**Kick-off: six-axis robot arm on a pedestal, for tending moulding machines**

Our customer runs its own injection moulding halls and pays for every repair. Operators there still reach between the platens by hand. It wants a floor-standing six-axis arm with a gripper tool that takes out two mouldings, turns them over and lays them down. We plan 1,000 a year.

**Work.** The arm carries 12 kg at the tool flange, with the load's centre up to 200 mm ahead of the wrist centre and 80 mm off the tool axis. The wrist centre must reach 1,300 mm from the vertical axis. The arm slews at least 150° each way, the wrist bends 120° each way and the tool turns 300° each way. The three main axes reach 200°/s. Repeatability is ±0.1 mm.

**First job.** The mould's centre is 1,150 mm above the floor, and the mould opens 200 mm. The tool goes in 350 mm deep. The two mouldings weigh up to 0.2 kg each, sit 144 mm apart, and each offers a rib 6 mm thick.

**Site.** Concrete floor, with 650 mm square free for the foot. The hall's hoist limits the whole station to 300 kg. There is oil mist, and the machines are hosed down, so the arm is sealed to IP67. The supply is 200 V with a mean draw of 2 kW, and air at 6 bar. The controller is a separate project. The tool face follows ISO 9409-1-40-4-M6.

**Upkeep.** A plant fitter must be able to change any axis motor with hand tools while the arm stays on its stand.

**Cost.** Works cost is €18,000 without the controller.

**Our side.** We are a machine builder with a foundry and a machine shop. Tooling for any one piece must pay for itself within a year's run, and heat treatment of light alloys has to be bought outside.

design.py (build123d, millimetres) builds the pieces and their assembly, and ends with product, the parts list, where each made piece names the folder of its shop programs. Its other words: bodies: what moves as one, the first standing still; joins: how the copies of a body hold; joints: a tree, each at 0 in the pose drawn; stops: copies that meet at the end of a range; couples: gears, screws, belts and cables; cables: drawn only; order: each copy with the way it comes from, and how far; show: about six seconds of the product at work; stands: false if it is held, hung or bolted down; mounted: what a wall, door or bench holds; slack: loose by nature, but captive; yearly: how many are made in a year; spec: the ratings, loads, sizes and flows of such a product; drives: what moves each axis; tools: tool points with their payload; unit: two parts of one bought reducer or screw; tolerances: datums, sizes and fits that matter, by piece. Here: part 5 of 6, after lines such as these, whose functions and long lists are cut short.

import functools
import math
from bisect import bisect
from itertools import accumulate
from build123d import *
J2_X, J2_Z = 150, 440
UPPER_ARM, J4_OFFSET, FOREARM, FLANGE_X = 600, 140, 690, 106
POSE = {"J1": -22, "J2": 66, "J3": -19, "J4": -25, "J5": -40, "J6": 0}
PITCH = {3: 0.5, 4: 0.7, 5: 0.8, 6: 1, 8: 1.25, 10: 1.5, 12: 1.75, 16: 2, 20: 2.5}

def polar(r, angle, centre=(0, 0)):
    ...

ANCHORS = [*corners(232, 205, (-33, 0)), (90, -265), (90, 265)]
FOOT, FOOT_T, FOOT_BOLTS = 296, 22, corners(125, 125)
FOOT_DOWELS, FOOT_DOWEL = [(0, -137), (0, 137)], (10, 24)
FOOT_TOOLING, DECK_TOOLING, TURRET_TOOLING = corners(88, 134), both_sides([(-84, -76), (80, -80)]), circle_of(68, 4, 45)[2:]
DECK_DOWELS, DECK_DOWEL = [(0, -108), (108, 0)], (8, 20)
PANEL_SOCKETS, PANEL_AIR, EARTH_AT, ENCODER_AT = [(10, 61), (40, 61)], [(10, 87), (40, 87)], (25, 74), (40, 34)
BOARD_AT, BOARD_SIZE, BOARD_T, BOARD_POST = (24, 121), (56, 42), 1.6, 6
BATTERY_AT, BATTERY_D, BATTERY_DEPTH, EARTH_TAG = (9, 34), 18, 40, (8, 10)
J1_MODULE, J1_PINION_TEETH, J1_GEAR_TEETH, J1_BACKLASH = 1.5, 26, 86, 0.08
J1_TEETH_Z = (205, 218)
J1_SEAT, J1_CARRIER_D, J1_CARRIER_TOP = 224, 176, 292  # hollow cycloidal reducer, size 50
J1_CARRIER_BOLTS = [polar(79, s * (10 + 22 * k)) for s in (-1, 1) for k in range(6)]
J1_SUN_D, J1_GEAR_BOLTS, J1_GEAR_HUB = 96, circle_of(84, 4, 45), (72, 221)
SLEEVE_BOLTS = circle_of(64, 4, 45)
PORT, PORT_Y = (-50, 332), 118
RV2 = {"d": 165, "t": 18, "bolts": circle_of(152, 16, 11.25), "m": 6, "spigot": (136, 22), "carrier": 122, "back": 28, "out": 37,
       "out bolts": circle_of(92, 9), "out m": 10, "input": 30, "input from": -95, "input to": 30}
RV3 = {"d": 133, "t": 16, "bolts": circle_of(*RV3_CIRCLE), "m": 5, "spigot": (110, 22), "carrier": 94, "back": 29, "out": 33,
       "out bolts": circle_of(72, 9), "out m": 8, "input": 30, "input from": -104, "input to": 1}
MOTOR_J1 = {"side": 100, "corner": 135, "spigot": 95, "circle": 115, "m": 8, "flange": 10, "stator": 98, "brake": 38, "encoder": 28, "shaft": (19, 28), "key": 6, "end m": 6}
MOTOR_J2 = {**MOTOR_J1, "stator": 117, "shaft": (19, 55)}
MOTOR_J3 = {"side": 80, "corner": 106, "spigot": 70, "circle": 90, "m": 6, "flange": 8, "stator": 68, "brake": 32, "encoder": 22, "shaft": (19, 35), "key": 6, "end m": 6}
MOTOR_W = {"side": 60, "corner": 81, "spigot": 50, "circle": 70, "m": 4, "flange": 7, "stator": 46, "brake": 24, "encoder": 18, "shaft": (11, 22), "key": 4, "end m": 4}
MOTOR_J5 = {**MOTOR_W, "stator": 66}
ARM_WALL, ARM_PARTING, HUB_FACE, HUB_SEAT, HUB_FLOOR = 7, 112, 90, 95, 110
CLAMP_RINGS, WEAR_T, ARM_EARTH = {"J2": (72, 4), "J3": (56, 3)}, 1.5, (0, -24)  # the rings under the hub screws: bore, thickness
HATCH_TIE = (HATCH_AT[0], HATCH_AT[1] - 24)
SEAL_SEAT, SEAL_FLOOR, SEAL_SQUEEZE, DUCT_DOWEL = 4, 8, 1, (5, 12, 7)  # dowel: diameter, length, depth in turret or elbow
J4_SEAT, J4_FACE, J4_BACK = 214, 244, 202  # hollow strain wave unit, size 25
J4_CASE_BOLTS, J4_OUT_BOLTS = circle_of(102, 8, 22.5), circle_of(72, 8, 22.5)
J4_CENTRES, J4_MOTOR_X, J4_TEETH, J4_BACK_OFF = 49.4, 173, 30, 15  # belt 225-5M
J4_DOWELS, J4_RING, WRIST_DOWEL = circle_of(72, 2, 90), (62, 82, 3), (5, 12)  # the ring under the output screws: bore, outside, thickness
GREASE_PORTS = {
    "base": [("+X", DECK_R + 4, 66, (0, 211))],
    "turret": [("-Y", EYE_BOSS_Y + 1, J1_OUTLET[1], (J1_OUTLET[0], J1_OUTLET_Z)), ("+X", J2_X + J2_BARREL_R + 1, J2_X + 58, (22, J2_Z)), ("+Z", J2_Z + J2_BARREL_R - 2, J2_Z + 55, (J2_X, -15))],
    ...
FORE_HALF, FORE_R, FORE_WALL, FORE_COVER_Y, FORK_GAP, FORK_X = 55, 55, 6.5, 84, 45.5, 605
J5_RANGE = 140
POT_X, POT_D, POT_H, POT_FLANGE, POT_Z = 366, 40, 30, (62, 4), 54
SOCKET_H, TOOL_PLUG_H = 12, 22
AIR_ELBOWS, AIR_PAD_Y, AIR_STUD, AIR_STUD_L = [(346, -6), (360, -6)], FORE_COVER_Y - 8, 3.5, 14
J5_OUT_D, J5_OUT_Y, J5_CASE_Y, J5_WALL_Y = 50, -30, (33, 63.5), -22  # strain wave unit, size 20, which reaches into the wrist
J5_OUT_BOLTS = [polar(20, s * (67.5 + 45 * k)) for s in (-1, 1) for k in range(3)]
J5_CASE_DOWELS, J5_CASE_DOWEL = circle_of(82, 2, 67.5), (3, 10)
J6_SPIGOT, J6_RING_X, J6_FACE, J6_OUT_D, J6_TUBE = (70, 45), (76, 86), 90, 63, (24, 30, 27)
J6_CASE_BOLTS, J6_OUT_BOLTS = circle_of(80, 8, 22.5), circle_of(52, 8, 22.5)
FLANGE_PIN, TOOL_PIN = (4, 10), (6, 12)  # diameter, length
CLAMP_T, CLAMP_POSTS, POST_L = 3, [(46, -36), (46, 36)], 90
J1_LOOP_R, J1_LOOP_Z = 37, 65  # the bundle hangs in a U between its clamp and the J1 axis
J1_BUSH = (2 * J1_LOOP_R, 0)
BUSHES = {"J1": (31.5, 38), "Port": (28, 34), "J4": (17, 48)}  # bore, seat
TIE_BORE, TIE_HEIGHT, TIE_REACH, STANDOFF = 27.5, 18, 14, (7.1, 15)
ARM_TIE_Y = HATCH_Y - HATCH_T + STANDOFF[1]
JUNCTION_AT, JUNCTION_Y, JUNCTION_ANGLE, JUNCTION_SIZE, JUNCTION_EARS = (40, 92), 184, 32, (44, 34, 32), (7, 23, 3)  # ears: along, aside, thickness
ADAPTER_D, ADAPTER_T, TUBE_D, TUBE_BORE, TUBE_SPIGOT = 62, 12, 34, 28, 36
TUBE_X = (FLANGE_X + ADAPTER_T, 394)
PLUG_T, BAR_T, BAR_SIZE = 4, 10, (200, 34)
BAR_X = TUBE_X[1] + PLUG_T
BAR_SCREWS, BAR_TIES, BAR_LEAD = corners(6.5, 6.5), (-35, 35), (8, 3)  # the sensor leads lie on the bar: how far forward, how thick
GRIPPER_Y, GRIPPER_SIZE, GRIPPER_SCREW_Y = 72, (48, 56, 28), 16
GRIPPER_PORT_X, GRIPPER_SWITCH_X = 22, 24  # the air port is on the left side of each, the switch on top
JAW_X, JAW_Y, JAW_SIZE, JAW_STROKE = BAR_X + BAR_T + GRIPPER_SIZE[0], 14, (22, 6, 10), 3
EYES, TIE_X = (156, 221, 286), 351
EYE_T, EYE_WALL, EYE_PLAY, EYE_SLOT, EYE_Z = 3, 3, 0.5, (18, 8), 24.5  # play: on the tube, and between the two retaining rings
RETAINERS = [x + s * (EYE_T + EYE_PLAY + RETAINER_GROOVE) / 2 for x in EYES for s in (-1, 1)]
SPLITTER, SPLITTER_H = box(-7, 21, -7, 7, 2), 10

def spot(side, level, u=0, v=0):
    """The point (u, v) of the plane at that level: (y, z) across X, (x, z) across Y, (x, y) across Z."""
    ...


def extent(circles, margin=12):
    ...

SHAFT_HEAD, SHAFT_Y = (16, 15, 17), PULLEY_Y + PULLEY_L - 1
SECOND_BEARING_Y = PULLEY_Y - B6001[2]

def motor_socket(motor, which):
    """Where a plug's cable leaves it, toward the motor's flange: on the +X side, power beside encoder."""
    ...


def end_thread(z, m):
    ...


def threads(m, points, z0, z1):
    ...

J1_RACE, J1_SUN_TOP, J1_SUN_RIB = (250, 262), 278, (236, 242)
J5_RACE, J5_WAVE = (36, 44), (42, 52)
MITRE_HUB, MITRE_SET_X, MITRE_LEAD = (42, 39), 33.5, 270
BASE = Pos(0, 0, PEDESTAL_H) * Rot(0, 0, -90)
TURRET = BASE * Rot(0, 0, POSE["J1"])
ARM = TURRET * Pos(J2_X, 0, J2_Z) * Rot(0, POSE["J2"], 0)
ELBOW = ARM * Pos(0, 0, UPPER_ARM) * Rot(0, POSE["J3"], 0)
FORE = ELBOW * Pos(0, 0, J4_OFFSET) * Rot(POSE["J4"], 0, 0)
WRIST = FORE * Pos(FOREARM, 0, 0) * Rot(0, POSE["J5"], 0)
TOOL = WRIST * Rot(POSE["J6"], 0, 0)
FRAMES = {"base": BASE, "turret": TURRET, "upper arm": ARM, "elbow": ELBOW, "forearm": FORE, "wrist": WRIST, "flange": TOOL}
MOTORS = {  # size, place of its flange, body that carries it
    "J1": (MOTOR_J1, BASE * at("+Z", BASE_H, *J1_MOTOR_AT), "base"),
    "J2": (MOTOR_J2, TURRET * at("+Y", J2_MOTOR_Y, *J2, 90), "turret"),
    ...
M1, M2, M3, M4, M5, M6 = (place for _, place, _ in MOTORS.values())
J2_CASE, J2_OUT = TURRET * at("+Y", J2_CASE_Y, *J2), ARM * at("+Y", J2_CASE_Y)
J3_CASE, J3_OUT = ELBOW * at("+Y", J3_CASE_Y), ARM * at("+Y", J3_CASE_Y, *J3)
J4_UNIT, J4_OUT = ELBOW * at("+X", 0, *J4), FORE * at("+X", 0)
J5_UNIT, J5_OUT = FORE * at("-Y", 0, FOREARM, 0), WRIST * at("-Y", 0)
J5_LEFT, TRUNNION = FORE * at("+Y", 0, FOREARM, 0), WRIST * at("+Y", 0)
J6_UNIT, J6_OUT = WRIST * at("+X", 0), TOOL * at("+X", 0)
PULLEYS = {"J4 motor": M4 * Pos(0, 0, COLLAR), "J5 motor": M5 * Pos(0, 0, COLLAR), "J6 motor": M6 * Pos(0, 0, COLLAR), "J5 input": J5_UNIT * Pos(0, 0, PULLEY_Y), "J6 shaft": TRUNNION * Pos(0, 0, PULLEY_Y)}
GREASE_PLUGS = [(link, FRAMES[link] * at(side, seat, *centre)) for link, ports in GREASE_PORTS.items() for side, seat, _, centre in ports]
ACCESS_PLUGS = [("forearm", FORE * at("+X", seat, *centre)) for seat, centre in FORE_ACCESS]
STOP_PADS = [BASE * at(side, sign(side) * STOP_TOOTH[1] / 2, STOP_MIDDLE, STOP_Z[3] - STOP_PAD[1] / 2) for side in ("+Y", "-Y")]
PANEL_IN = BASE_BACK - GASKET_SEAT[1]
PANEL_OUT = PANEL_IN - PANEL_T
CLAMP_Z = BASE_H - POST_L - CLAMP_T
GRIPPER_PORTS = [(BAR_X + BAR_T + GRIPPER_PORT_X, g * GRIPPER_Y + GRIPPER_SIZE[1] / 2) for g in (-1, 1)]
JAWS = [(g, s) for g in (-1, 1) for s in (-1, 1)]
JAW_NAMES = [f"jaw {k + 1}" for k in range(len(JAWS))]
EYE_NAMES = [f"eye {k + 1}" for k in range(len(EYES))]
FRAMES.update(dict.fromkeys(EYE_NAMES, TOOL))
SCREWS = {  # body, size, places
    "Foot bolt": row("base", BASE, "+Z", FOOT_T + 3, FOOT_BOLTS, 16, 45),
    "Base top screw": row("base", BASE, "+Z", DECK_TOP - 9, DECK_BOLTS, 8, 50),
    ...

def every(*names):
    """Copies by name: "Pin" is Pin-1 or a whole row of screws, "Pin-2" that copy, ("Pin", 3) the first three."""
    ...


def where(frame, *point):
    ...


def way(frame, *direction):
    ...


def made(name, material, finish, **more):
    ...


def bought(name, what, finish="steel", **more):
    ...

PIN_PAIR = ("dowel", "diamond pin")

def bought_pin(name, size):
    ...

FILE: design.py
def stud(d, length, pitch=None):
    return {"male": True, "d": d, "pitch": pitch or PITCH[d], "from": [0, 0, 0], "to": [0, 0, -length]}


def motor_pieces(name, what, motor, grams):
    seal = bought(name + " oil seal", what, "black rubber", material="rubber FKM") if "oil seal" in what else {}
    return {**bought(name + " stator", what, "black paint", grams=round(grams * 0.5)), **bought(name + " brake", what, "blackened steel", grams=round(grams * 0.22)), **seal,
            **bought(name + " encoder", what, "red plastic", grams=round(grams * 0.04)), **bought(name + " rotor", what, grams=round(grams * 0.24), threads=end_thread(motor["shaft"][1], motor["end m"]))}


def motor_copies(name, k=1):
    return [f"{name} {part}-{k}" for part in ("stator", "brake", "encoder", "oil seal") if f"{name} {part}" in PIECES]


IRON, ALLOY, STEEL, TOUGH, WROUGHT = "cast iron", "aluminium A356", "mild steel S235", "structural steel S355", "aluminium 6061-T6"
WHITE, GREY, DARK, PALE = "#ecebee paint", "#77777a paint", "#38383c paint", "#b4b8b0 paint"
J1_UNIT_NAME, J2_UNIT_NAME, J3_UNIT_NAME = "hollow cycloidal reducer 31.54:1, 490 Nm, with angular contact bearings", "cycloidal reducer 119:1, 500 Nm, 1250 Nm peak, with angular contact bearings", "cycloidal reducer 107.66:1, 612 Nm peak, with angular contact bearings"
J4_UNIT_NAME, J5_UNIT_NAME, J6_UNIT_NAME = (f"{kind} strain wave reducer 50:1, {torque} Nm, with crossed roller bearing{more}" for kind, torque, more in (
    ("hollow", 39, " for 258 Nm of tilt"), ("size 20 high-torque", 33, " and input bearing"), ("hollow", 25, "")))
GRIPPER_NAME = "single-acting pneumatic parallel gripper actuator with reed switch, 20 bore, 12 stroke, heavy-duty jaw guides rated 8 Nm, 27 N at 100 mm of finger and 6 bar"

PIECES = {
    **made("Floor plate", STEEL, PALE), **made("Pedestal wall", STEEL, PALE), **made("Pedestal side", STEEL, PALE), **made("Pedestal shelf", STEEL, PALE), **made("Pedestal top", STEEL, PALE),
    **made("Base", IRON, DARK), **made("Base top", IRON, DARK), **made("Bottom cover", STEEL, DARK), **made("Connector plate", STEEL, "zinc steel"), **made("Battery board", "FR4", "green plastic"),
    **made("Panel gasket", "foam", "black rubber"), **made("Base harness plate", STEEL, "zinc steel"), **made("Port harness plate", STEEL, "zinc steel"),
    **made("J1 pinion", "case-hardening steel 16MnCr5", "steel"), **made("Centre gear", "case-hardening steel 16MnCr5", "steel"), **made("Cable sleeve", "steel C45", "steel"),
    **made("Turret", IRON, GREY), **made("Turret lid", "aluminium 5052-H32", GREY), **made("J2 stop block", TOUGH, GREY), **made("J2 motor cover", ALLOY, WHITE),
    **made("Shoulder duct", ALLOY, WHITE), **made("Shoulder cover", ALLOY, WHITE), **made("Upper arm", ALLOY, GREY), **made("Arm hatch", "aluminium 5052-H32", GREY),
    **made("Elbow", ALLOY, WHITE), **made("J3 stop plate", STEEL, "blackened steel"), **made("J3 motor cover", ALLOY, WHITE), **made("Elbow duct", ALLOY, WHITE),
    **made("Elbow duct cover", ALLOY, WHITE), **made("J4 motor cover", ALLOY, WHITE), **made("J4 motor plate", STEEL, "zinc steel"), **made("Wrist motor plate", STEEL, "zinc steel"),
    **made("Pulley 20", WROUGHT, "aluminium"), **made("Pulley 24", WROUGHT, "aluminium"), **made("J4 pulley", WROUGHT, "aluminium"), **made("Pulley rim", "stainless spring steel 301", "stainless steel"),
    **made("J4 liner", "acetal (POM)", "white plastic"), **made("J6 liner", WROUGHT, "aluminium"),
    **made("Forearm", ALLOY, WHITE), **made("Left forearm cover", ALLOY, WHITE), **made("Right forearm cover", ALLOY, WHITE), **made("Outlet pot", WROUGHT, "aluminium"),
    **made("Bearing holder", WROUGHT, "aluminium"), **made("Wrist housing", ALLOY, WHITE), **made("Trunnion", "aluminium 7075-T6", "aluminium"),
    **made("J6 shaft", "alloy steel 42CrMo4", "steel"), **made("Bearing spacer", "case-hardening steel 16MnCr5", "steel"), **made("Tool flange", "steel C45", "nickel"),
    **made("Tool adapter", WROUGHT, "aluminium"), **made("Tool tube", WROUGHT, "aluminium"), **made("Tube plug", WROUGHT, "aluminium"), **made("Cross bar", WROUGHT, "aluminium"), **made("Finger", WROUGHT, "aluminium"),
    **made("J1 stop block", TOUGH, "blackened steel"), **made("J1 stop dog", "alloy steel 42CrMo4", "blackened steel"),
    **made("J2 clamp ring", "wear steel 450 HB", "blackened steel"), **made("J3 clamp ring", "wear steel 450 HB", "blackened steel"),
    **made("J4 clamp ring", "wear steel 450 HB", "blackened steel"), **made("J5 clamp plate", "wear steel 450 HB", "blackened steel"), **made("J4 shim", "stainless steel 304", "stainless steel"),
    **made("Shoulder wear ring", "stainless steel 304", "stainless steel"), **made("Elbow wear ring", "stainless steel 304", "stainless steel"), **made("Swivel eye", "acetal (POM)", "black plastic"),
    # Motors have catalogue flanges; their shafts are keyed, tapped and cut to length to order. Those that face grease are the type with an oil seal.
    **motor_pieces("J1", "AC servo motor 200 V 1.5 kW, 4.8 Nm, with oil seal, 24 V brake of 7.8 Nm and absolute encoder", MOTOR_J1, 6100),
    **motor_pieces("J2", "AC servo motor 200 V 2 kW, 6.4 Nm, with oil seal, 24 V brake of 7.8 Nm and absolute encoder", MOTOR_J2, 7300),
    **motor_pieces("J3", "AC servo motor 200 V 750 W, 2.4 Nm, with oil seal, 24 V brake of 3.8 Nm and absolute encoder", MOTOR_J3, 3100),
    **motor_pieces("Wrist", "AC servo motor 200 V 200 W, 0.64 Nm, with 24 V brake of 1.27 Nm and absolute encoder", MOTOR_W, 1100),
    **motor_pieces("J5", "AC servo motor 200 V 400 W, 1.27 Nm, with 24 V brake of 1.27 Nm and absolute encoder", MOTOR_J5, 1500),
    **bought("J1 case", J1_UNIT_NAME, "blackened steel", grams=5400, threads=threads(4, SLEEVE_BOLTS, J1_CARRIER_TOP, J1_CARRIER_TOP - 10)),
    **bought("J1 carrier", J1_UNIT_NAME, grams=7400, threads=threads(8, J1_CARRIER_BOLTS, J1_SEAT, J1_SEAT + 16)),
    **bought("J1 sun", J1_UNIT_NAME, grams=1800, threads=threads(5, J1_GEAR_BOLTS, J1_TEETH_Z[1], J1_TEETH_Z[1] + 12)),
    **{name: piece for joint, rv, what, grams in (("J2", RV2, J2_UNIT_NAME, (1700, 5100, 500)), ("J3", RV3, J3_UNIT_NAME, (1100, 2700, 450))) for name, piece in {
        **bought(joint + " case", what, "blackened steel", grams=grams[0]), **bought(joint + " input gear", what, grams=grams[2]),
        **bought(joint + " carrier", what, grams=grams[1], threads=threads(rv["out m"], rv["out bolts"], rv["out"], rv["out"] - 2 * rv["out m"]))}.items()},
    **bought("J4 case", J4_UNIT_NAME, grams=950), **bought("J4 wave generator", J4_UNIT_NAME, grams=300),
    **bought("J4 output", J4_UNIT_NAME, grams=850, threads=threads(5, J4_OUT_BOLTS, J4_FACE, J4_FACE - 12)),
    **bought("J5 case", J5_UNIT_NAME, grams=560), **bought("J5 wave generator", J5_UNIT_NAME, grams=120, threads=end_thread(SHAFT_Y, 4)),

    **bought("J5 output", J5_UNIT_NAME, grams=300, threads=threads(5, J5_OUT_BOLTS, -J5_OUT_Y, 9 - J5_OUT_Y)),
    **bought("J6 case", J6_UNIT_NAME, "blackened steel", grams=620), **bought("J6 wave generator", J6_UNIT_NAME, grams=170),
    **bought("J6 output", J6_UNIT_NAME, grams=540, threads=threads(4, J6_OUT_BOLTS, J6_FACE, J6_FACE - 10)),
    **bought("Mitre pinion", "stock spiral mitre gear, left hand, module 2, 24 teeth, hardened and ground, hub 24, bore 12 with keyway", material="steel C45"),
    **bought("Mitre wheel", "stock spiral mitre gear, right hand, module 2, 24 teeth, hardened and ground, bore 30 with set screws", material="steel C45",
             threads=[{"male": False, "d": 4, "pitch": 0.7, "from": [*(v * 21 for v in d), MITRE_SET_X], "to": [*(v * 15 for v in d), MITRE_SET_X]} for d in ((1, 0), (0, 1))]),
    **bought("J4 belt", "toothed belt 225-5M-9", "black rubber", material="rubber CR"), **bought("J5 belt", "toothed belt 615-5M-9", "black rubber", material="rubber CR"),
    **bought("J6 belt", "toothed belt 425-5M-9", "black rubber", material="rubber CR"),
    # Both rings of J1's 6810 and of the 6001 bearings are pressed, which asks for the wider clearance C3
    **bought("6810 inner ring", "ball bearing 6810-2RS C3", grams=18), **bought("6810 outer ring", "ball bearing 6810-2RS C3", grams=34),
    # The pressed rings of all four bearings are set with retaining compound
    **bought("6001 inner ring", "ball bearing 6001-2RS C3", grams=7), **bought("6001 outer ring", "ball bearing 6001-2RS C3", grams=15),
    "Motor O-ring": {"bought": "ORING 96x1.5", "material": "rubber NBR"}, "J3 O-ring": {"bought": "ORING 71x1.5", "material": "rubber NBR"},
    **bought("J1 seal", "lip seal 48x65x8", "black rubber", material="rubber NBR"), **bought("Wrist seal", "lip seal 23x32x5", "black rubber", material="rubber NBR"),
    **bought("Tine seal", "lip seal 55x68x8", "black rubber", material="rubber NBR"), **bought("Shaft seal", "lip seal 16x24x4", "black rubber", material="rubber FKM"),
    "Liner O-ring": {"bought": "ORING 23x2", "material": "rubber NBR"}, "Outlet O-ring": {"bought": "ORING 6x5", "material": "rubber NBR"},
    **bought("Shoulder seal", "axial lip seal 116x128x8", "black rubber", material="rubber NBR"), **bought("Elbow seal", "axial lip seal 92x104x8", "black rubber", material="rubber NBR"),
    "Base dowel": {"bought": "ISO2338 8x20"}, **bought_pin("Tool dowel", TOOL_PIN), **bought("Pinion washer", "DIN 440 washer 6.6x22x2"),
    "Foot dowel": {"bought": "ISO2338 10x24"}, "Hub dowel": {"bought": "ISO2338 8x16"}, "Duct dowel": {"bought": "ISO2338 5x12"}, **bought_pin("Flange dowel", FLANGE_PIN),
    **bought_pin("Foot diamond pin", FOOT_DOWEL), **bought_pin("Base diamond pin", DECK_DOWEL), **bought_pin("Duct diamond pin", DUCT_DOWEL),
    **bought_pin("Wrist dowel", WRIST_DOWEL), **bought_pin("J5 case dowel", J5_CASE_DOWEL), **bought("Stop dowel", "hardened pull dowel 12x30, oversize r6"),
    **bought("Stop pin", "hardened pull dowel 20x45, oversize r6, with vent flat"), **bought("Stop tyre", "urethane sleeve 28x20x14, 90 Shore A", "#d8cfa8 plastic", material="TPU"),
    **bought("Pulley washer", "thick washer 4.3x20x2", "zinc steel"), **bought("Pinion shim", "shim 12x16, 1.3 to 1.7 to suit the mesh"), **bought("Wheel shim", "shim 24x30, 0.3 to 0.7 to suit the mesh"),
    **bought("Mitre key", "parallel key DIN 6885 A 4x4x12"), **bought("Pulley key", "parallel key DIN 6885 A 4x4x10"),
    **bought("Buffer", "stop buffer 28x14, urethane tyre on a steel bush with a spigot of 16, bore 9", "#d8cfa8 plastic", grams=28),
    **bought("Stop pad", "urethane buffer pad 20x12x4, 90 Shore A", "#d8cfa8 plastic", material="TPU"),
    **bought("Grease plug", "taper screw plug DIN 906 M8x1", "zinc steel", threads=[stud(8, 8, 1)]),
    **bought("Access plug", "taper screw plug DIN 906 M10x1", "zinc steel", threads=[stud(10, 8, 1)]),
    **bought("Sealing plug", "push-in sealing plug 8 x 10, for a 6.6 hole", "black rubber", material="rubber NBR"),
    **bought("Eye bolt", "eye bolt DIN 580 M10", "zinc steel", threads=[stud(10, 17)]), **bought("Anchor", "floor anchor M16 with nut and washer", "blackened steel"),
    **bought("Main connector", "heavy modular connector, size 16B, keyed, 250 V: 6 poles of 40 A, 8 of 16 A, 12 of 10 A and earth", "grey paint", grams=300),
    **bought("Encoder socket", "keyed and screened circular socket M23, 17 poles, wall thread M20x1.5", "nickel", grams=55, threads=[stud(20, 8, 1.5)]),
    **bought("Connector gasket", "flange gasket of the multi-pin connector, 1 thick", "black rubber", material="rubber NBR"),
    "Socket O-ring": {"bought": "ORING 16x1.5", "material": "rubber NBR"}, "Union O-ring": {"bought": "ORING 12x1.5", "material": "rubber NBR"}, "Panel O-ring": {"bought": "ORING 20x1.5", "material": "rubber NBR"},
    **bought("Panel socket", "keyed circular socket M16x1.5, 12 poles", "nickel", grams=25, threads=[stud(16, 8, 1.5)]),
    **bought("Air union", "push-in bulkhead union M12x1.5 for 4 mm tube", "nickel", grams=18, threads=[stud(12, 8, 1.5)]),
    **bought("Tool socket", "keyed circular socket M12, 4 poles, wall thread M12x1.5", "black plastic", grams=14,
             threads=[stud(12, 8, 1.5), {"male": False, "d": 12, "pitch": 1, "from": [0, 0, SOCKET_H], "to": [0, 0, 3.5]}]),
    **bought("Tool plug", "keyed circular plug M12, 4 poles, moulded onto its cable", "black plastic", grams=12, threads=[stud(12, 8, 1)]),
    **bought("Sensor splitter", "Y splitter for two sensors, with two keyed M8 sockets and terminals for its cable", "black plastic", grams=10),
    **bought("Earth terminal", "crimp ring terminal M4 with toothed washer", "brass", grams=2),
    **{name: piece for place, (bundle, seat) in BUSHES.items() for name, piece in bought(place + " bush", f"split cable grommet {bundle:g} x {seat}", "black rubber", material="rubber NBR").items()},
    **bought("Tie mount", "screw-on cable tie mount M4 with its cable tie", "black plastic", material="PA6"),
    **bought("Elbow connector", "modular in-line connector 250 V with cable clamps and one keyed, latched plug for each lead: power, encoder, signal and air inserts", "black plastic", grams=70),
    **bought("Hatch standoff", "knurled self-clinching standoff M4x15, blind", "zinc steel", threads=threads(4, [(0, 0)], STANDOFF[1], STANDOFF[1] - 9)),
    **bought("Air stud", "push-in fitting M5 for 4 mm tube", "nickel", grams=4, threads=[stud(5, AIR_STUD)]),
    **bought("Air elbow", "push-in elbow M5 for 4 mm tube", "light grey plastic", grams=6, threads=[stud(5, AIR_STUD)]),
    **bought("Board post", "hexagon spacer M3x6, male and female", "brass", threads=[stud(3, 4), *threads(3, [(0, 0)], BOARD_POST, 1)]),
    **bought("Harness post", f"hexagon spacer M5x{POST_L}, male and female", "zinc steel", threads=[stud(5, 8), *threads(5, [(0, 0)], POST_L, POST_L - 9)]),
    **bought("Battery", "lithium primary battery 3.6 V 2.6 Ah in a sealed panel holder M20x1.5 with screw cap, fuse and leads", "black plastic", grams=45, threads=[stud(20, 8, 1.5)]),
    **bought("Gripper body", GRIPPER_NAME, "aluminium", grams=170, threads=[{"male": False, "d": 5, "pitch": 0.8, "from": a, "to": b} for a, b in (
        *(([0, y, 0], [10, y, 0]) for y in (-GRIPPER_SCREW_Y, GRIPPER_SCREW_Y)), [[GRIPPER_PORT_X, GRIPPER_SIZE[1] / 2 - deep, 0] for deep in (0, 6)])]),
    **bought("Gripper jaw", GRIPPER_NAME, grams=35), **bought("Cable tie", "cable tie 4 x 200", "black plastic", material="PA6"), **bought("Bar tie", "cable tie 4 x 150", "black plastic", material="PA6"),
    **bought("Retaining ring", "external snap ring 34 x 1.5 without ears, for a DIN 471 groove", "blackened steel", material="spring steel", flexible=True),
    **{name: {"bought": f"{kind} M{m}x{length}", **({"finish": "blackened steel"} if name == "Foot bolt" else {})} for name, (_, (kind, m, length), _) in SCREWS.items()},
}

BODIES = {
    "base": every("Base"),
    "J1 motor": every("J1 rotor", "J1 pinion", "Pinion washer"),
    "J1 input": every("J1 sun", "Centre gear", "6810 outer ring-1"),
    "turret": every("Turret", "J1 case", "Cable sleeve", "6810 inner ring-1", "Turret lid", ("Eye bolt", 2), *motor_copies("J2"), "Motor O-ring-2", "J2 case", "J2 stop block", "J2 motor cover",
                    "Shoulder duct", "Shoulder cover", "Shoulder seal", "Port harness plate", "Port bush", "J1 stop dog", "Outlet O-ring", "Duct dowel-1", "Duct diamond pin-1", ("Stop dowel", 2)),
    "J2 motor": every("J2 rotor", "J2 input gear"),
    "upper arm": every("Upper arm", "Arm hatch", "J2 carrier", "J3 carrier", "Buffer", "Stop pin", "Stop tyre", "Hatch standoff", "Tie mount-1", ("Hub dowel", 2), "J2 clamp ring", "J3 clamp ring",
                       "Shoulder wear ring", "Elbow wear ring", "Earth terminal-2"),
    "elbow": every("Elbow", *motor_copies("J3"), "J3 O-ring", "J3 case", "J3 stop plate", "J3 motor cover", "Elbow duct", "Elbow duct cover", "Elbow seal", "J4 motor cover", *motor_copies("Wrist", 1),
                   "J4 motor plate", ("J4 shim", 2), "J4 case", "J4 belt", "Elbow connector", "Duct dowel-2", "Duct diamond pin-2"),
    "J3 motor": every("J3 rotor", "J3 input gear"),
    "J4 motor": every("Wrist rotor-1", "Pulley 20-4", "Pulley washer"),
    "J4 input": every("J4 wave generator", "J4 pulley"),
    "forearm": every("Forearm", "J4 output", "J4 liner", "Left forearm cover", "Right forearm cover", "Outlet pot", "Tool socket", "Union O-ring-3", "Tool plug", ("Air elbow", 2), *motor_copies("J5"), *motor_copies("Wrist", 2),
                     ("Wrist motor plate", 2), "J5 belt", "J6 belt", "J5 case", "Bearing holder", "Tine seal", "6810 outer ring-2", "J4 bush", ("Air stud", 2),
                     ("J4 clamp ring", 2), ("Wrist dowel", 2), ("J5 case dowel", 2)),
    "J5 motor": every("J5 rotor", "Pulley 20-1", "Pulley rim-1"),
    "J6 motor": every("Wrist rotor-2", "Pulley 20-2", "Pulley rim-2"),
    "J5 input": every("J5 wave generator", "Pulley 24-1", "Pulley rim-3"),
    "wrist": every("Wrist housing", "J5 output", "Trunnion", "6810 inner ring-2", ("6001 outer ring", 2), "J6 case", "Wrist seal", "Shaft seal", "J5 clamp plate", "Wrist dowel-3", "Wrist dowel-4"),
    "J6 shaft": every("J6 shaft", ("6001 inner ring", 2), "Bearing spacer", "Mitre key", "Pulley key", "Mitre pinion", "Pinion shim", "Pulley 20-3", "Pulley rim-4"),
    "J6 input": every("J6 wave generator", "Mitre wheel", "Wheel shim"),
    "flange": every("Tool flange", "J6 output", "J6 liner", "Liner O-ring", "Flange dowel", "Tool dowel", "Tool adapter", "Tool tube", "Tube plug", "Cross bar", "Sensor splitter",
                    ("Gripper body", 2), ("Retaining ring", len(RETAINERS)), "Cable tie", ("Bar tie", 2), "Air elbow-3", "Air elbow-4"),
    **{name: [f"Swivel eye-{k + 1}"] for k, name in enumerate(EYE_NAMES)},
    **{name: [f"Gripper jaw-{k + 1}", f"Finger-{k + 1}"] for k, name in enumerate(JAW_NAMES)},
}
for screw_name, (body_name, _, _) in SCREWS.items():
    BODIES[body_name] += every(screw_name)
for plug_name, plugs in (("Grease plug", GREASE_PLUGS), ("Access plug", ACCESS_PLUGS)):
    for k, (body_name, _) in enumerate(plugs):
        BODIES[body_name].append(f"{plug_name}-{k + 1}")

RANGES = {"J1": (-170, 170), "J2": (-90, 160), "J3": (-186, 90), "J4": (-190, 190), "J5": (-J5_RANGE, J5_RANGE), "J6": (-360, 360)}


def hinge(name, on, moves, frame, z=0):
    joint = {"name": name, "type": "hinge", "on": on, "moves": moves, "at": where(frame, 0, 0, z), "axis": way(frame, 0, 0, 1)}
    return {**joint, "range": [end - POSE[name] for end in RANGES[name]]} if name in RANGES else joint


def put(frame, direction, travel, *names):
    return {"put": every(*names), "from": way(frame, *direction), "travel": travel}


def put_via(frame, moves, *names):
    return {"put": every(*names), "path": [way(frame, *move) for move in moves]}


def put_group(frame, direction, travel, name):
    return {"put": ["@" + name], "from": way(frame, *direction), "travel": travel}


def drive_in(*names, travel=0):
    """Each row of screws along its own axis."""
    return [put(SCREWS[name][2][0], OUT, travel or SCREWS[name][1][2] + 60, name) for name in names]


def one_by_one(name):
    return [put(place, OUT, 30, f"{name}-{k + 1}") for k, place in enumerate(SCREWS[name][2])]


def group(name, first, *steps):
    return {"group": name, "steps": [{"put": every(*first)}, *steps]}


def plug_in(name, plugs, *links, travel=20):
    return [put(place, OUT, travel, f"{name}-{k + 1}") for k, (link, place) in enumerate(plugs) if link in links]


def end_disc(name, disc):
    return [put(PULLEYS[name], OUT, 30, disc), *drive_in(name + " end screw")]


def wrist_motor(joint, motor, k, plate, pulley, *more):
    return group(joint + " drive", [*motor_copies(motor, k), f"{motor} rotor-{k}"], put(MOTORS[joint][1], OUT, 40, plate), *drive_in(joint + " motor screw", travel=120),
                 put(MOTORS[joint][1], OUT, 40, pulley), *more)


OUT, IN, UP, DOWN = (0, 0, 1), (0, 0, -1), (0, 0, 1), (0, 0, -1)
AHEAD, BEHIND, LEFT, RIGHT = (1, 0, 0), (-1, 0, 0), (0, 1, 0), (0, -1, 0)
# The belts are endless, and go on with the motors slid in. Those of J5 and J6 pass the open ends of their pulleys, before the rims.
# J4's two pulleys have one flange each, on opposite sides. Through the open belly its belt is hung on the reducer's pulley; the motor then rises behind it,
# moves forward into it, and is drawn up against its shims. Two guide studs in the J1 carrier lead the sleeve's cone into its seal.
ORDER = [
    {"put": every("Floor plate")},
    put(BASE, UP, 30, "Pedestal wall-2"), put(BASE, AHEAD, 400, ("Pedestal side", 2)), put(BASE, AHEAD, 400, "Pedestal shelf"), put(BASE, AHEAD, 100, "Pedestal wall-1"), put(BASE, UP, 40, "Pedestal top"),
    put(BASE, UP, 60, ("Anchor", len(ANCHORS))), put(BASE, UP, 30, "Foot dowel", "Foot diamond pin"),
    group("turret", ["J1 case", "J1 carrier", "J1 sun"],
          put(BASE, UP, 140, "Cable sleeve"), *drive_in("Sleeve screw"), put(BASE, DOWN, 60, "6810 inner ring-1", "6810 outer ring-1"), put(BASE, DOWN, 60, "Centre gear"), *drive_in("Centre gear screw"),
          put(BASE, UP, 40, "Outlet O-ring"), put(BASE, UP, 100, "Turret"), *drive_in("J1 case screw"), put(BASE, DOWN, 60, "J1 stop dog"), *drive_in("J1 stop screw"),
          put(BASE, UP, 200, ("Eye bolt", 2)), put(TURRET, LEFT, 30, "Duct dowel-1", "Duct diamond pin-1")),
    group("J1 drive", [*motor_copies("J1"), "J1 rotor"], put(M1, OUT, 40, "Motor O-ring-1"), put(M1, OUT, 40, "J1 pinion"), put(M1, OUT, 20, "Pinion washer"), *drive_in("J1 pinion screw")),
    group("panel", ["Connector plate"], put(BASE, BEHIND, 20, "Connector gasket", ("Socket O-ring", 2), ("Union O-ring", 2), ("Panel O-ring", 2)),
          put(BASE, BEHIND, 30, "Main connector"), *drive_in("Connector screw"), put(BASE, BEHIND, 50, ("Panel socket", 2), ("Air union", 2), "Encoder socket"),
          put(BASE, AHEAD, 20, "Earth terminal"), *drive_in("Earth screw"), put(BASE, BEHIND, 80, "Battery"),
          put(BASE, AHEAD, 30, ("Board post", 4)), put(BASE, AHEAD, 30, "Battery board"), *drive_in("Board screw")),
    group("base", ["Base"], put(BASE, UP, 30, "Base dowel", "Base diamond pin"), put(BASE, UP, 30, "Base top"), *drive_in("Base top screw"), put(BASE, UP, 30, "J1 stop block"), *drive_in("J1 buffer screw"),
          *(put(place, OUT, 20, f"Stop pad-{k + 1}") for k, place in enumerate(STOP_PADS)), put(BASE, UP, 60, "J1 seal"),
          put(BASE, UP, 40, ("Sealing plug", len(DECK_TOOLING))),
          put_group(BASE, UP, 80, "turret"), *drive_in("J1 carrier screw", travel=260),
          put(BASE, DOWN, 200, ("Harness post", 2)), put(BASE, DOWN, 180, "Base harness plate"), *drive_in("Harness plate screw", travel=180), put(BASE, DOWN, 180, "J1 bush"),
          put_group(BASE, DOWN, 230, "J1 drive"), *drive_in("J1 motor screw", travel=200), put(BASE, BEHIND, 20, "Panel gasket"), put_group(BASE, BEHIND, 50, "panel"), *drive_in("Connector plate screw"),
          put(BASE, DOWN, 20, "Bottom cover"), *drive_in("Bottom cover screw")),
    put_group(BASE, UP, 40, "base"), *(put_via(BASE, [(0, 0, 50), (2 * x, 2 * y, 0)], f"Foot bolt-{k + 1}") for k, (x, y) in enumerate(FOOT_BOLTS)),
    put(TURRET, LEFT, 200, "J2 case", "J2 carrier"), *drive_in("J2 case screw"), put(TURRET, LEFT, 80, "J2 stop block"), put(TURRET, LEFT, 40, ("Stop dowel", 2)), *drive_in("J2 stop screw"), put(TURRET, LEFT, 60, "Hub dowel-1"),
    group("J2 drive", [*motor_copies("J2"), "J2 rotor"], put(M2, OUT, 70, "Motor O-ring-2"), put(M2, OUT, 60, "J2 input gear"), *drive_in("J2 input screw")),
    put_group(TURRET, RIGHT, 250, "J2 drive"), *drive_in("J2 motor screw", travel=220), put(TURRET, RIGHT, 200, "J2 motor cover"), *drive_in("J2 cover screw", travel=200),
    group("hatch", ["Arm hatch"], put(ARM, RIGHT, 20, "Hatch standoff"), put(ARM, LEFT, 20, "Tie mount-1"), *drive_in("Arm tie screw")),
    group("upper arm", ["Upper arm"], put(ARM, RIGHT, 50, "Buffer", "Stop pin"), put(ARM, RIGHT, 30, "Stop tyre"), *drive_in("Arm buffer screw"), put_group(ARM, RIGHT, 60, "hatch"), *drive_in("Hatch screw"),
          put(ARM, LEFT, 20, "Shoulder wear ring", "Elbow wear ring"), put(ARM, LEFT, 80, "Earth terminal-2"), *drive_in("Arm earth screw", travel=80)),
    put_group(ARM, LEFT, 120, "upper arm"), put(ARM, LEFT, 80, "J2 clamp ring"), *drive_in("J2 hub screw", travel=110),
    group("J3 drive", [*motor_copies("J3"), "J3 rotor"], put(M3, OUT, 50, "J3 O-ring"), put(M3, OUT, 40, "J3 input gear"), *drive_in("J3 input screw")),
    group("J4 unit", ["J4 case", "J4 output", "J4 wave generator"], put(J4_UNIT, IN, 40, "J4 pulley"), *one_by_one("J4 set screw")),
    wrist_motor("J4", "Wrist", 1, "J4 motor plate", "Pulley 20-4", *end_disc("J4 motor", "Pulley washer")),
    group("elbow", ["Elbow"], put_group(ELBOW, AHEAD, 90, "J4 unit"), *drive_in("J4 case screw"), put_via(ELBOW, [(-J4_BACK_OFF, 0, 0), (0, 0, -130)], "J4 belt"),
          {"put": ["@J4 drive"], "path": [way(ELBOW, *move) for move in ((-J4_BACK_OFF, 0, 0), (0, 0, -35), (8, 0, 0), (0, 0, -180))]},
          put(ELBOW, AHEAD, 60, ("J4 shim", 2)), *drive_in("J4 plate screw"), put_via(ELBOW, [(0, 0, -1), (6, 0, -6), (6, 0, -16), (200, 0, 0)], "J4 motor cover"), *drive_in("J4 cover screw", travel=160),
          put(ELBOW, LEFT, 140, "J3 case", "J3 carrier"), put(ELBOW, LEFT, 40, "J3 stop plate"), *drive_in("J3 case screw"), put(ELBOW, LEFT, 30, "Hub dowel-2", "Duct dowel-2", "Duct diamond pin-2"),
          put_group(ELBOW, RIGHT, 180, "J3 drive"), *drive_in("J3 motor screw", travel=150), put(ELBOW, RIGHT, 110, "J3 motor cover"), *drive_in("J3 cover screw", travel=130)),
    put_group(ELBOW, RIGHT, 120, "elbow"), put(ARM, LEFT, 80, "J3 clamp ring"), *drive_in("J3 hub screw", travel=100),
    group("elbow duct", ["Elbow duct"], put(ELBOW, RIGHT, 110, "Elbow seal"), put(ELBOW, LEFT, 30, "Elbow connector"), *drive_in("Elbow connector screw")),
    put_group(ELBOW, LEFT, 120, "elbow duct"), *drive_in("Elbow duct screw", travel=140),
    put(ELBOW, LEFT, 40, "Elbow duct cover"), *drive_in("Elbow cover screw"),
    # The wrist's dowels are pressed into forearm, housing, flange and adapter on the bench, so that no press bears on a reducer's bearing
    group("forearm", ["Forearm"], put(FORE, BEHIND, 30, ("Wrist dowel", 2)), put(FORE, RIGHT, 30, ("J5 case dowel", 2))),
    put(FORE, AHEAD, 100, "J4 liner"), put_group(FORE, AHEAD, 40, "forearm"),
    *(put_via(FORE, [(45, 0, 0), (0, 0, -20 * s), (0, 120, 0)], f"J4 clamp ring-{k}") for k, s in ((1, 1), (2, -1))),
    *drive_in("J4 output screw", travel=520), *plug_in("Access plug", ACCESS_PLUGS, "forearm", travel=200),
    put_via(FORE, [(45, 0, 0), (0, 120, 0)], "J4 bush"),
    group("wrist housing", ["Wrist housing"], put(WRIST, RIGHT, 40, "Wrist dowel-3", "Wrist dowel-4"), put(WRIST, BEHIND, 20, "Wrist seal")),
    put_group(FORE, AHEAD, 130, "wrist housing"), put(FORE, RIGHT, 60, "J5 case", "J5 output", "J5 wave generator"), *drive_in("J5 case screw"),
    put(FORE, LEFT, 110, "J5 clamp plate"), *drive_in("J5 output screw", travel=130),
    group("sealed trunnion", ["Trunnion"], put(TRUNNION, IN, 30, "Shaft seal")),
    group("trunnion", ["J6 shaft"], put(TRUNNION, AHEAD, 20, "Mitre key"), put(TRUNNION, OUT, 70, "Mitre pinion"), put(TRUNNION, OUT, 50, "Pinion shim"), put(TRUNNION, OUT, 50, "6001 inner ring-1", "6001 outer ring-1"),
          put(TRUNNION, OUT, 50, "Bearing spacer"), put_group(TRUNNION, OUT, 50, "sealed trunnion"), put(TRUNNION, OUT, 40, "6001 inner ring-2", "6001 outer ring-2"), put(TRUNNION, AHEAD, 50, "Pulley key")),
    # The holder goes on with its bearing inside; the press bears on the inner ring, through the holder's open end
    group("holder", ["Bearing holder"], put(J5_LEFT, IN, 30, "6810 inner ring-2", "6810 outer ring-2"), put(J5_LEFT, IN, 20, "Tine seal")),
    put_group(FORE, LEFT, 70, "trunnion"), *drive_in("Trunnion screw"), put_group(FORE, LEFT, 50, "holder"), *drive_in("Holder screw"),
    group("mitre wheel", ["Mitre wheel"], put(J6_UNIT, OUT, 20, "Wheel shim")),
    group("J6 unit", ["J6 case", "J6 output", "J6 wave generator"], put_group(J6_UNIT, IN, 30, "mitre wheel"), *one_by_one("Mitre set screw")),
    {**put_group(WRIST, AHEAD, 80, "J6 unit"), "lead": MITRE_LEAD, "at": where(WRIST, 0, 0, 0)},  # the wheel winds into mesh along its spiral teeth
    *drive_in("J6 case screw"), put(TOOL, AHEAD, 20, "Liner O-ring"), put(TOOL, AHEAD, 150, "J6 liner"),
    group("tool flange", ["Tool flange"], put(TOOL, BEHIND, 20, "Flange dowel")), put_group(TOOL, AHEAD, 30, "tool flange"), *drive_in("Flange screw"),
    wrist_motor("J5", "J5", 1, "Wrist motor plate-1", "Pulley 20-1"), wrist_motor("J6", "Wrist", 2, "Wrist motor plate-2", "Pulley 20-2"),
    put_group(FORE, RIGHT, 140, "J5 drive"), put(FORE, RIGHT, 40, "Pulley 24-1"), put(FORE, RIGHT, 30, "J5 belt"), *drive_in("J5 plate screw"), *end_disc("J5 motor", "Pulley rim-1"), *end_disc("J5 input", "Pulley rim-3"),
    put_group(FORE, LEFT, 120, "J6 drive"), put(FORE, LEFT, 40, "Pulley 20-3"), put(FORE, LEFT, 30, "J6 belt"), *drive_in("J6 plate screw"), *end_disc("J6 motor", "Pulley rim-2"), *end_disc("J6 shaft", "Pulley rim-4"),
    put(FORE, UP, 30, "Outlet pot"), *drive_in("Pot screw", "Top blanking screw"), put(FORE, UP, 30, "Union O-ring-3"), put(FORE, UP, 30, "Tool socket"), put(FORE, UP, 30, "Tool plug"),
    put(FORE, RIGHT, 60, "Right forearm cover"), *drive_in("Right cover screw", "Right blanking screw"),
    group("left cover", ["Left forearm cover"], put(FORE, RIGHT, 30, ("Air stud", 2))),
    put_group(FORE, LEFT, 60, "left cover"), *drive_in("Left cover screw", "Left blanking screw"), put(FORE, LEFT, 30, ("Air elbow", 2)),
    group("shoulder duct", ["Shoulder duct"], put(TURRET, RIGHT, 80, "Shoulder seal")),
    put_group(TURRET, LEFT, 100, "shoulder duct"), put(TURRET, LEFT, 90, "Port harness plate"), *drive_in("Shoulder duct screw", travel=110), put(TURRET, LEFT, 90, "Port bush"),
    put(TURRET, LEFT, 40, "Shoulder cover"), *drive_in("Shoulder cover screw"),
    put(TURRET, UP, 20, "Turret lid"), *drive_in("Lid screw", travel=30),
    *plug_in("Grease plug", GREASE_PLUGS, *GREASE_PORTS), *drive_in("Elbow blanking screw"),
    group("tool adapter", ["Tool adapter"], put(TOOL, BEHIND, 20, "Tool dowel")),
    group("tool tube", ["Tool tube"], *(put(TOOL, AHEAD, TUBE_X[1] - x + 20, name) for k, x in enumerate(EYES) for name in (f"Retaining ring-{2 * k + 1}", f"Swivel eye-{k + 1}", f"Retaining ring-{2 * k + 2}"))),
    put_group(TOOL, AHEAD, 30, "tool adapter"), *drive_in("Adapter screw"), put_group(TOOL, AHEAD, 60, "tool tube"), put(TOOL, AHEAD, 60, "Tube plug"), *drive_in("Tube screw"),
    {"put": every("Cable tie"), "in_place": "tied"}, put(TOOL, AHEAD, 20, "Cross bar"), *drive_in("Bar screw"), put(TOOL, UP, 20, "Sensor splitter"), *drive_in("Splitter screw"),
    *(group(f"gripper {g + 1}", [f"Gripper body-{g + 1}", f"Gripper jaw-{2 * g + 1}", f"Gripper jaw-{2 * g + 2}"], put(TOOL, LEFT, 30, f"Air elbow-{g + 3}"),
            *(step for k in (2 * g + 1, 2 * g + 2) for step in (put(TOOL, UP, 30, f"Finger-{k}"), *drive_in(f"Finger {k} screw")))) for g in (0, 1)),
    put_group(TOOL, AHEAD, 30, "gripper 1"), put_group(TOOL, AHEAD, 30, "gripper 2"), *drive_in("Gripper screw", travel=30), {"put": every(("Bar tie", 2)), "in_place": "tied"},
]

# ---------------------------------------------------------------- harness
BEND, TRUNK_BEND = 3.3, 32  # least bend radius in diameters; radius of the bundle's middle
WIRES = {  # diameter, place in the bundle
    "J1 power": (8, None), "J1 encoder": (4.5, None), "J2 power": (8, polar(11.5, 30)), "J2 encoder": (4.5, polar(10.3, -30)), "J3 power": (6, polar(10.3, 90)), "J3 encoder": (4.5, polar(10.3, 150)),
    "J4 power": (5, polar(10.3, 210)), "J4 encoder": (4.5, polar(10.3, 270)), "J5 power": (5, polar(5.8, 0)), "J5 encoder": (4.5, polar(5.8, 60)), "J6 power": (5, polar(5.8, 180)),
    "J6 encoder": (4.5, polar(5.8, 240)), "air 1": (4, polar(5.8, 120)), "air 2": (4, polar(5.8, 300)), "signals": (6, (0, 0)), "arm earth": (3, polar(11, 180)),
}
INSIDE = PANEL_OUT + 8


def on(body, *points):
    return [(body, (FRAMES[body] * Pos(*p)).position) for p in points]


def heading(body, place, along):
    return body, on(body, place)[0][1], Vector(way(FRAMES[body], *along)).normalized()


def bent(course, radius):
    """Stations (body, point, direction) where a cable's bends begin and end."""
    ways = [(b - a).normalized() for (_, a), (_, b) in zip(course, course[1:])]
    out = [(*course[0], ways[0])]
    for (body, corner), into, away in zip(course[1:-1], ways, ways[1:]):
        reach = radius * math.tan(math.radians(into.get_angle(away)) / 2)
        out += [(body, corner - into * reach, into), (body, corner + away * reach, away)]
    out.append((*course[-1], ways[-1]))
    return [s for s, before in zip(out, [None, *out]) if not before or s is out[-1] or (s[1] - before[1]).dot(s[2]) > 10 and (s is not out[-2] or (out[-1][1] - s[1]).length > 10)]


# The leads are robot cable for 360 degrees of twist a metre. Between its clamps the bundle wears a braided sleeve, which is not drawn
#   J1: 0.56 m, with its U in the base, for 170 degrees: 305 a metre.   J2: 0.6 m for 160 degrees: 265 a metre.
#   J3: 0.52 m, with slack bows in arm and duct, for 186 degrees: 358 a metre; it is tied untwisted at -48, the middle of the range, which leaves 265.
#   J4: 0.6 m, with its loop in the elbow, for 190 degrees: 315 a metre.
def through_tie(along):
    """A point of the bundle's line through the tie on the arm's hatch."""
    return HATCH_TIE[0], ARM_TIE_Y + TIE_HEIGHT, HATCH_TIE[1] - TIE_REACH + along


def junction(along):
    """A point of the bundle's line through the elbow connector."""
    return spot("+Y", JUNCTION_Y + TIE_HEIGHT, *polar(along, JUNCTION_ANGLE, JUNCTION_AT))


TRUNK = [heading("base", (*J1_BUSH, CLAMP_Z), DOWN), heading("base", (*J1_BUSH, J1_LOOP_Z), DOWN), heading("base", (J1_LOOP_R, 0, J1_LOOP_Z - J1_LOOP_R), BEHIND),
         *bent([*on("base", (0, 0, J1_LOOP_Z)), *on("turret", (0, 0, 348), (-46, 24, 342), (PORT[0], 208, PORT[1]), (35, 208, 345), (J2_X, 208, J2_Z)),
                *on("upper arm", (0, 141, 0), through_tie(-40), through_tie(-8))], TRUNK_BEND),
         *bent([*on("upper arm", through_tie(8), through_tie(30), (46, 126, 360), (-11, 130, 462), (26, 135, 540), (0, 136, UPPER_ARM)),
                *on("elbow", (0, JUNCTION_Y + TIE_HEIGHT, 0), junction(-50), junction(0))], TRUNK_BEND),
         *bent([*on("elbow", junction(JUNCTION_SIZE[0]), junction(75), (128, 90, J4_OFFSET), (128, 40, J4_OFFSET),
                    (0, 40, 150), (0, -28, 150), (65, -28, J4_OFFSET), (125, 0, J4_OFFSET)),
                *on("forearm", (290, 0, 0))], TRUNK_BEND)]
LEAVES = {"J2": ("turret", (0, 0, 316)), "J3": ("elbow", (128, 94, J4_OFFSET)), "J4": ("elbow", (128, 94, J4_OFFSET)), "arm": ("turret", (J2_X, 176, J2_Z))}  # where a cable leaves the trunk


def in_trunk(name):
    u, v = WIRES[name][1]
    offset, out, leaves = Vector(way(BASE, -u, v, 0)), [], LEAVES.get(name.split()[0])
    for (body, place, along), (_, _, before) in zip(TRUNK, [TRUNK[0], *TRUNK]):
        offset -= (before + along) * (offset.dot(along) / (1 + before.dot(along)))
        out.append((body, place + offset, along))
    return out[:1 + min(range(len(TRUNK)), key=lambda k: (TRUNK[k][1] - on(*leaves)[0][1]).length)] if leaves else out


def plug(name):
    """The motor plug's mouth, in the frame of the motor's link."""
    motor, place, body = MOTORS[name[:2]]
    return (FRAMES[body].inverse() * place * Pos(motor_socket(motor, name[3:]) - Vector(0, 0, 2.5 * (name[3:] == "encoder")))).position


def branch(name, x, y, z):
    """From the trunk to the plug at x, y, z: how far it runs on straight, and its corners."""
    return {"J2 power": (34, [(x, -8, 359), (x, -82, 359), (x, -122, z)]), "J2 encoder": (30, [(x, -14, 359), (x, -90, 359), (x, -170, z)]),
            "J3 power": (78, [(30, 18, 122), (x, 8, 62), (x, -60, 62), (x, -84, z)]), "J3 encoder": (70, [(40, 24, 122), (x, 10, 63), (x, -70, 63), (x, -125, z)]),
            "J4 power": (56, [(x + 16.5, y, z + 33), (x + 16.5, y, z)]), "J4 encoder": (25, [(x + 17, y + 18, z + 32), (x + 17, y, z)]),
            "J5 power": (30, [(365, y + 17, z - 33), (x, y + 17, z - 33), (x, y - 16.5, z - 33), (x, y - 16.5, z)]), "J5 encoder": (30, [(370, y - 17, z), (x, y - 17, z)]),
            "J6 power": (20, [(352, 12, 35), (455, -4, 35), (x, -2, z + 33), (x, y + 16.5, z + 33), (x, y + 16.5, z)]), "J6 encoder": (20, [(352, -10, 35), (410, -12, 35), (x, y + 15.5, 40), (x, y + 15.5, z)])}[name]


def from_panel(name, y, z, side, low, high):
    """Round the J1 motor, rising from low to high, and down into the J1 bush."""
    u, v = WIRES[name][1]
    x = J1_BUSH[0] - u
    return bent(on("base", (INSIDE, y, z), (-151, y, z), (-116, side, low), (20, side, high), (x, side, high), (x, v, high), (x, v, CLAMP_Z)), BEND * WIRES[name][0])[:-1] + in_trunk(name)


def onward(stations, d, straight, course):
    body, start, along = stations[-1]
    return stations + bent([(course[0][0], start), (course[0][0], start + along * straight), *course], BEND * d)[1:]


def cable(d, finish, stations):
    return {"d": d, "finish": finish, "through": [[body, [round(v, 2) for v in place], [round(v, 4) for v in along]] for body, place, along in stations]}


def parted(d, finish, stations):
    """A lead that passes the elbow connector is two, which end on its two faces."""
    face = on("elbow", junction(JUNCTION_SIZE[0]))[0][1]
    k = next((k for k, (_, place, _) in enumerate(stations) if (place - face).length < 15), 0)
    return [cable(d, finish, part) for part in (stations[:k], stations[k:]) if part]


def motor_cable(name, y, z, side, low, high):
    d, end = WIRES[name][0], plug(name)
    if name.startswith("J1"):
        over = end.Z + BEND * d + 1
        stations = bent(on("base", (INSIDE, y, z), (-151, y, z), (-116, side, low), (end.X, side, over), (end.X, end.Y, over), end), BEND * d)
    else:
        straight, course = branch(name, *end)
        stations = onward(from_panel(name, y, z, side, low, high), d, straight, on(MOTORS[name[:2]][2], *course, end))
    return parted(d, "orange rubber" if name.endswith("power") else "green rubber", stations)


def lead(d, finish, body, *course):
    return cable(d, finish, bent(on(body, *course), BEND * d))


def hose_loop(aside, drop):
    """High over the forearm, round the left of the wrist to the root of the tool, through the swivel eyes, and under the tie at the far end of the tube."""
    course = [("forearm", (400, -80, 195), (0.5, -0.85, 0.25)), ("forearm", (500, -150, 205), (1, 0.1, 0)), ("forearm", (590, 0, 190), (0.35, 0.9, -0.15)),
              ("forearm", (675, 130, 120), (0.65, 0.3, -0.7)), ("wrist", (90, 90, 35), (0.3, -0.9, -0.3)), (EYE_NAMES[0], (119, 25, 35), (0.55, -0.85, -0.05)),
              *((name, (x, 0, EYE_Z), AHEAD) for name, x in zip(EYE_NAMES, EYES)), *(("flange", (x, 0, TUBE_D / 2 + 3.3), AHEAD) for x in (TIE_X, TIE_X + 20))]
    return [heading(body, Vector(place) + Vector(-along[1], along[0]).normalized() * aside - Vector(0, 0, drop), along) for body, place, along in course]


def tool_turn(angle):
    """J6 at that angle; the leads hold the swivel eyes back, the first most."""
    return {"J6": angle, **{name: -angle * (TIE_X - x) / (TIE_X - EYES[0]) for name, x in zip(EYE_NAMES, EYES)}}

GRIPPER_SWITCH, BAR_TOP = (BAR_X + BAR_T + GRIPPER_SWITCH_X, GRIPPER_SIZE[2] / 2 + 9), (BAR_X + BAR_LEAD[0], (BAR_SIZE[1] + BAR_LEAD[1]) / 2)
SPLITTER_X, SPLITTER_Z = [BAR_X + BAR_T / 2 + x for x in extent(SPLITTER, 0)[:2]], (BAR_SIZE[1] + SPLITTER_H) / 2
BOARD_TOP = PANEL_IN + BOARD_POST + BOARD_T + 6
CABLES = [
    *(part for joint, z in zip(MOTORS, (118, 107, 97, 88, 79, 70)) for part in motor_cable(f"{joint} power", -41, z, -68, z, z + 44)),
    *(part for k, joint in enumerate(MOTORS) for part in motor_cable(f"{joint} encoder", *polar(5, 60 * k - 75, ENCODER_AT), 69, 28 + 6 * k, 110 + 6 * k)),
    *(part for k, (x, z) in enumerate(AIR_ELBOWS)
      for part in parted(4, "blue plastic", onward(from_panel(f"air {k + 1}", *PANEL_AIR[k], 57 + 6 * k, PANEL_AIR[k][1], 146), 4, x - 290, on("forearm", (x, 45, z), (x, AIR_PAD_Y - AIR_STUD_L, z))))),
    *parted(6, "black rubber", onward(from_panel("signals", *PANEL_SOCKETS[1], 61, PANEL_SOCKETS[1][1], 128), 6, POT_X - 290, on("forearm", (POT_X, 0, POT_Z + POT_H - 8)))),
    cable(6, "black rubber", [heading("forearm", (POT_X, 0, POT_Z + POT_H + SOCKET_H + TOOL_PLUG_H), UP), *hose_loop(0, 0), heading("flange", (SPLITTER_X[0], 0, SPLITTER_Z), AHEAD)]),
    *(cable(4, "black plastic", onward([heading("forearm", (x, FORE_COVER_Y + 10, z + 20), UP), heading("forearm", (x + 5, 30, 135), (0.15, -0.8, 0.6)), *hose_loop(5 * s, 1.7)], 4, 14,
                                       on("flange", (BAR_X + 6, s * 18, 46), (ahead, side + 10, 46), (ahead, side + 10, 20)))) for s, (x, z), (ahead, side) in zip((1, -1), AIR_ELBOWS, GRIPPER_PORTS[::-1])),
    *(lead(BAR_LEAD[1], "grey rubber", "flange", (SPLITTER_X[1] - 10, s * 7, SPLITTER_Z), (SPLITTER_X[1] - 10, s * 13, SPLITTER_Z), *((BAR_TOP[0], s * y, BAR_TOP[1]) for y in (24, 46)),
           (GRIPPER_SWITCH[0] - 12, s * 62, 35), (GRIPPER_SWITCH[0], s * GRIPPER_Y, 35), (GRIPPER_SWITCH[0], s * GRIPPER_Y, GRIPPER_SWITCH[1])) for s in (1, -1)),
    lead(3.4, "yellow rubber", "base", (INSIDE, -20, EARTH_AT[1]), (-142, -20, EARTH_AT[1]), *((x, EARTH_AT[0] - EARTH_TAG[0], EARTH_AT[1]) for x in (-142, PANEL_IN + EARTH_TAG[1]))),
    cable(3, "yellow rubber", [*from_panel("arm earth", -30, 66, -58, 66, 120), heading("upper arm", (ARM_EARTH[0], HUB_FLOOR + EARTH_TAG[1], ARM_EARTH[1] + EARTH_TAG[0]), RIGHT)]),
    lead(4, "grey rubber", "base", (INSIDE, *PANEL_SOCKETS[0]), (-150, *PANEL_SOCKETS[0]), (-150, -20, 61), (INSIDE, -20, 61)),
    lead(3.5, "grey rubber", "base", (BOARD_TOP, BOARD_AT[0] - 18, BOARD_AT[1]), (-140, BOARD_AT[0] - 18, BOARD_AT[1]), (-140, ENCODER_AT[0], 70), (-140, *ENCODER_AT), (INSIDE, *ENCODER_AT)),
    *(cable(1.6, finish, bent(on("base", (z - 145, BATTERY_AT[0], BATTERY_AT[1] + BATTERY_D / 2), (z - 145, BATTERY_AT[0], 52), (z - 145, BOARD_AT[0] + 20, 75),
                                 *((x, BOARD_AT[0] + 20, BOARD_AT[1] - z) for x in (z - 145, BOARD_TOP))), 6)) for finish, z in (("red rubber", -1.25), ("black rubber", 1.25))),
]

product = {
    "name": "Six-axis 12 kg robot arm on a pedestal, with gripper tube",
    "yearly": 1000,
    "pieces": PIECES,
    "bodies": BODIES,
    "joins": [
        # fillet and corner welds, MAG
        *([f"Pedestal wall-{k}", other, "weld"] for k in (1, 2) for other in every("Floor plate", ("Pedestal side", 2), "Pedestal shelf", "Pedestal top")),
        *([side, "Pedestal top-1", "weld"] for side in every(("Pedestal side", 2))),
        *([f"Base {pin}-1", "Base-1", "press"] for pin in PIN_PAIR), ["Tool dowel-1", "Tool adapter-1", "press"], ["Flange dowel-1", "Tool flange-1", "press"],
        *([f"Foot {pin}-1", "Pedestal top-1", "press"] for pin in PIN_PAIR), *([f"Hub dowel-{k}", f"J{k + 1} carrier-1", "press"] for k in (1, 2)),
        *([f"Duct {pin}-{k + 1}", link, "press"] for pin in PIN_PAIR for k, link in enumerate(("Turret-1", "Elbow-1"))),
        *([f"Wrist dowel-{k + 1}", link, "press"] for k, link in enumerate(("Forearm-1", "Forearm-1", "Wrist housing-1", "Wrist housing-1"))),
        *([f"J5 case dowel-{k}", "Forearm-1", "press"] for k in (1, 2)),
        *([f"Stop dowel-{k}", seat, "press"] for k in (1, 2) for seat in ("Turret-1", "J2 stop block-1")), ["Stop pin-1", "Upper arm-1", "press"], ["Stop tyre-1", "Stop pin-1", "press"],
        *([pad, "J1 stop block-1", "glue"] for pad in every(("Stop pad", 2))), *([track, "Upper arm-1", "glue"] for track in every("Shoulder wear ring", "Elbow wear ring")),
        ["Tine seal-1", "Bearing holder-1", "press"], ["Shaft seal-1", "Trunnion-1", "press"],
        ["J1 seal-1", "Base top-1", "press"], ["Wrist seal-1", "Wrist housing-1", "press"], ["Shoulder seal-1", "Shoulder duct-1", "press"], ["Elbow seal-1", "Elbow duct-1", "press"],
        ["6810 inner ring-1", "Cable sleeve-1", "press"], ["6810 outer ring-1", "Centre gear-1", "press"], ["6810 inner ring-2", "Trunnion-1", "press"],
        *([f"6001 {ring}-{k}", seat, "press"] for k in (1, 2) for ring, seat in (("inner ring", "J6 shaft-1"), ("outer ring", "Trunnion-1"))),
        *([stopper, "Base top-1", "press"] for stopper in every(("Sealing plug", len(DECK_TOOLING)))),
        ["J1 bush-1", "Base harness plate-1", "press"], ["Port bush-1", "Port harness plate-1", "press"], ["J4 bush-1", "Forearm-1", "press"], ["Hatch standoff-1", "Arm hatch-1", "press"],
        ["Panel gasket-1", "Base-1", "glue"],  # self-adhesive on that side
        ["Cable tie-1", "Tool tube-1", "tie"], *([tie, "Cross bar-1", "tie"] for tie in every(("Bar tie", 2))),
    ],
    "joints": [
        hinge("J1", "base", "turret", BASE, J1_RACE[0]), hinge("J2", "turret", "upper arm", J2_CASE), hinge("J3", "upper arm", "elbow", J3_CASE),
        hinge("J4", "elbow", "forearm", J4_UNIT, J4_SEAT + 12), hinge("J5", "forearm", "wrist", J5_LEFT, -sum(J5_RACE) / 2), hinge("J6", "wrist", "flange", J6_UNIT, 68),
        hinge("J1 input", "base", "J1 input", BASE, J1_SUN_RIB[0]), hinge("J4 input", "elbow", "J4 input", J4_UNIT, J4_SEAT), hinge("J5 input", "forearm", "J5 input", J5_UNIT, FORE_HALF),
        hinge("J6 input", "wrist", "J6 input", J6_UNIT, 50), hinge("J6 shaft", "wrist", "J6 shaft", TRUNNION, SECOND_BEARING_Y),
        *(hinge(joint + " motor", body, joint + " motor", place) for joint, (_, place, body) in MOTORS.items()),
        *({**hinge(name, "flange", name, J6_OUT, x), "slack": True} for name, x in zip(EYE_NAMES, EYES)),
        *({"name": name, "type": "slide", "on": "flange", "moves": name, "at": where(TOOL, JAW_X, g * GRIPPER_Y + s * JAW_Y, 0), "axis": way(TOOL, 0, s, 0), "range": [-JAW_STROKE, JAW_STROKE]}
          for name, (g, s) in zip(JAW_NAMES, JAWS)),
    ],
    "stops": [stop for k, name in enumerate(JAW_NAMES) for stop in ({"joint": name, "at": JAW_STROKE, "between": [f"Gripper jaw-{k + 1}", f"Gripper body-{k // 2 + 1}"]},)],
    "couples": [
        # J1's carrier stands, so its case turns against the sun
        {"follows": "J1 input", "drive": "J1", "ratio": -31.54, "between": ["J1 sun-1", "J1 case-1"], "unit": True},
        {"follows": "J1 motor", "drive": "J1 input", "ratio": -J1_GEAR_TEETH / J1_PINION_TEETH, "between": ["J1 pinion-1", "Centre gear-1"]},
        {"follows": "J2 motor", "drive": "J2", "ratio": 119, "between": ["J2 input gear-1", "J2 carrier-1"], "unit": True},
        {"follows": "J3 motor", "drive": "J3", "ratio": -107.66, "between": ["J3 input gear-1", "J3 carrier-1"], "unit": True},
        {"follows": "J4 input", "drive": "J4", "ratio": -50, "between": ["J4 wave generator-1", "J4 output-1"], "unit": True},
        {"follows": "J4 motor", "drive": "J4 input", "between": ["Pulley 20-4", "J4 pulley-1"], "belt": "J4 belt-1"},
        {"follows": "J5 input", "drive": "J5", "ratio": 50, "between": ["J5 wave generator-1", "J5 output-1"], "unit": True},
        {"follows": "J5 motor", "drive": "J5 input", "between": ["Pulley 20-1", "Pulley 24-1"], "belt": "J5 belt-1"},
        {"follows": "J6 input", "drive": "J6", "ratio": -50, "between": ["J6 wave generator-1", "J6 output-1"], "unit": True},
        {"follows": "J6 shaft", "drive": "J6 input", "ratio": -1, "between": ["Mitre pinion-1", "Mitre wheel-1"]},
        {"follows": "J6 motor", "drive": "J6 shaft", "between": ["Pulley 20-2", "Pulley 20-3"], "belt": "J6 belt-1"},
    ],
    # With a full load, the controller's acceleration limits keep the tilt on J4's bearing within its 258 Nm.
    "drives": [  # motor torque x ratio x 0.7 to 0.8, or the reducer's limit
        {"joint": "J1", "by": ["J1 stator-1", "J1 rotor-1"], "rated": 390, "peak": 1100, "speed": 260, "brake": True},
        {"joint": "J2", "by": ["J2 stator-1", "J2 rotor-1"], "rated": 500, "peak": 1250, "speed": 230, "brake": True},
        {"joint": "J3", "by": ["J3 stator-1", "J3 rotor-1"], "rated": 205, "peak": 612, "speed": 260, "brake": True},
        {"joint": "J4", "by": ["Wrist stator-1", "Wrist rotor-1"], "rated": 36, "peak": 95, "speed": 470, "brake": True},
        {"joint": "J5", "by": ["J5 stator-1", "J5 rotor-1"], "rated": 33, "peak": 73, "speed": 470, "brake": True},
        {"joint": "J6", "by": ["Wrist stator-2", "Wrist rotor-2"], "rated": 22, "peak": 56, "speed": 700, "brake": True, "with": "J5"},
        *({"joint": name, "by": [f"Gripper body-{k // 2 + 1}", f"Gripper jaw-{k + 1}"], "rated": 27, "peak": 27, "speed": 60} for k, name in enumerate(JAW_NAMES)),
    ],
    "tools": [{"on": "Tool flange-1", "at": where(TOOL, FLANGE_X, 0, 0), "payload_kg": 12}],
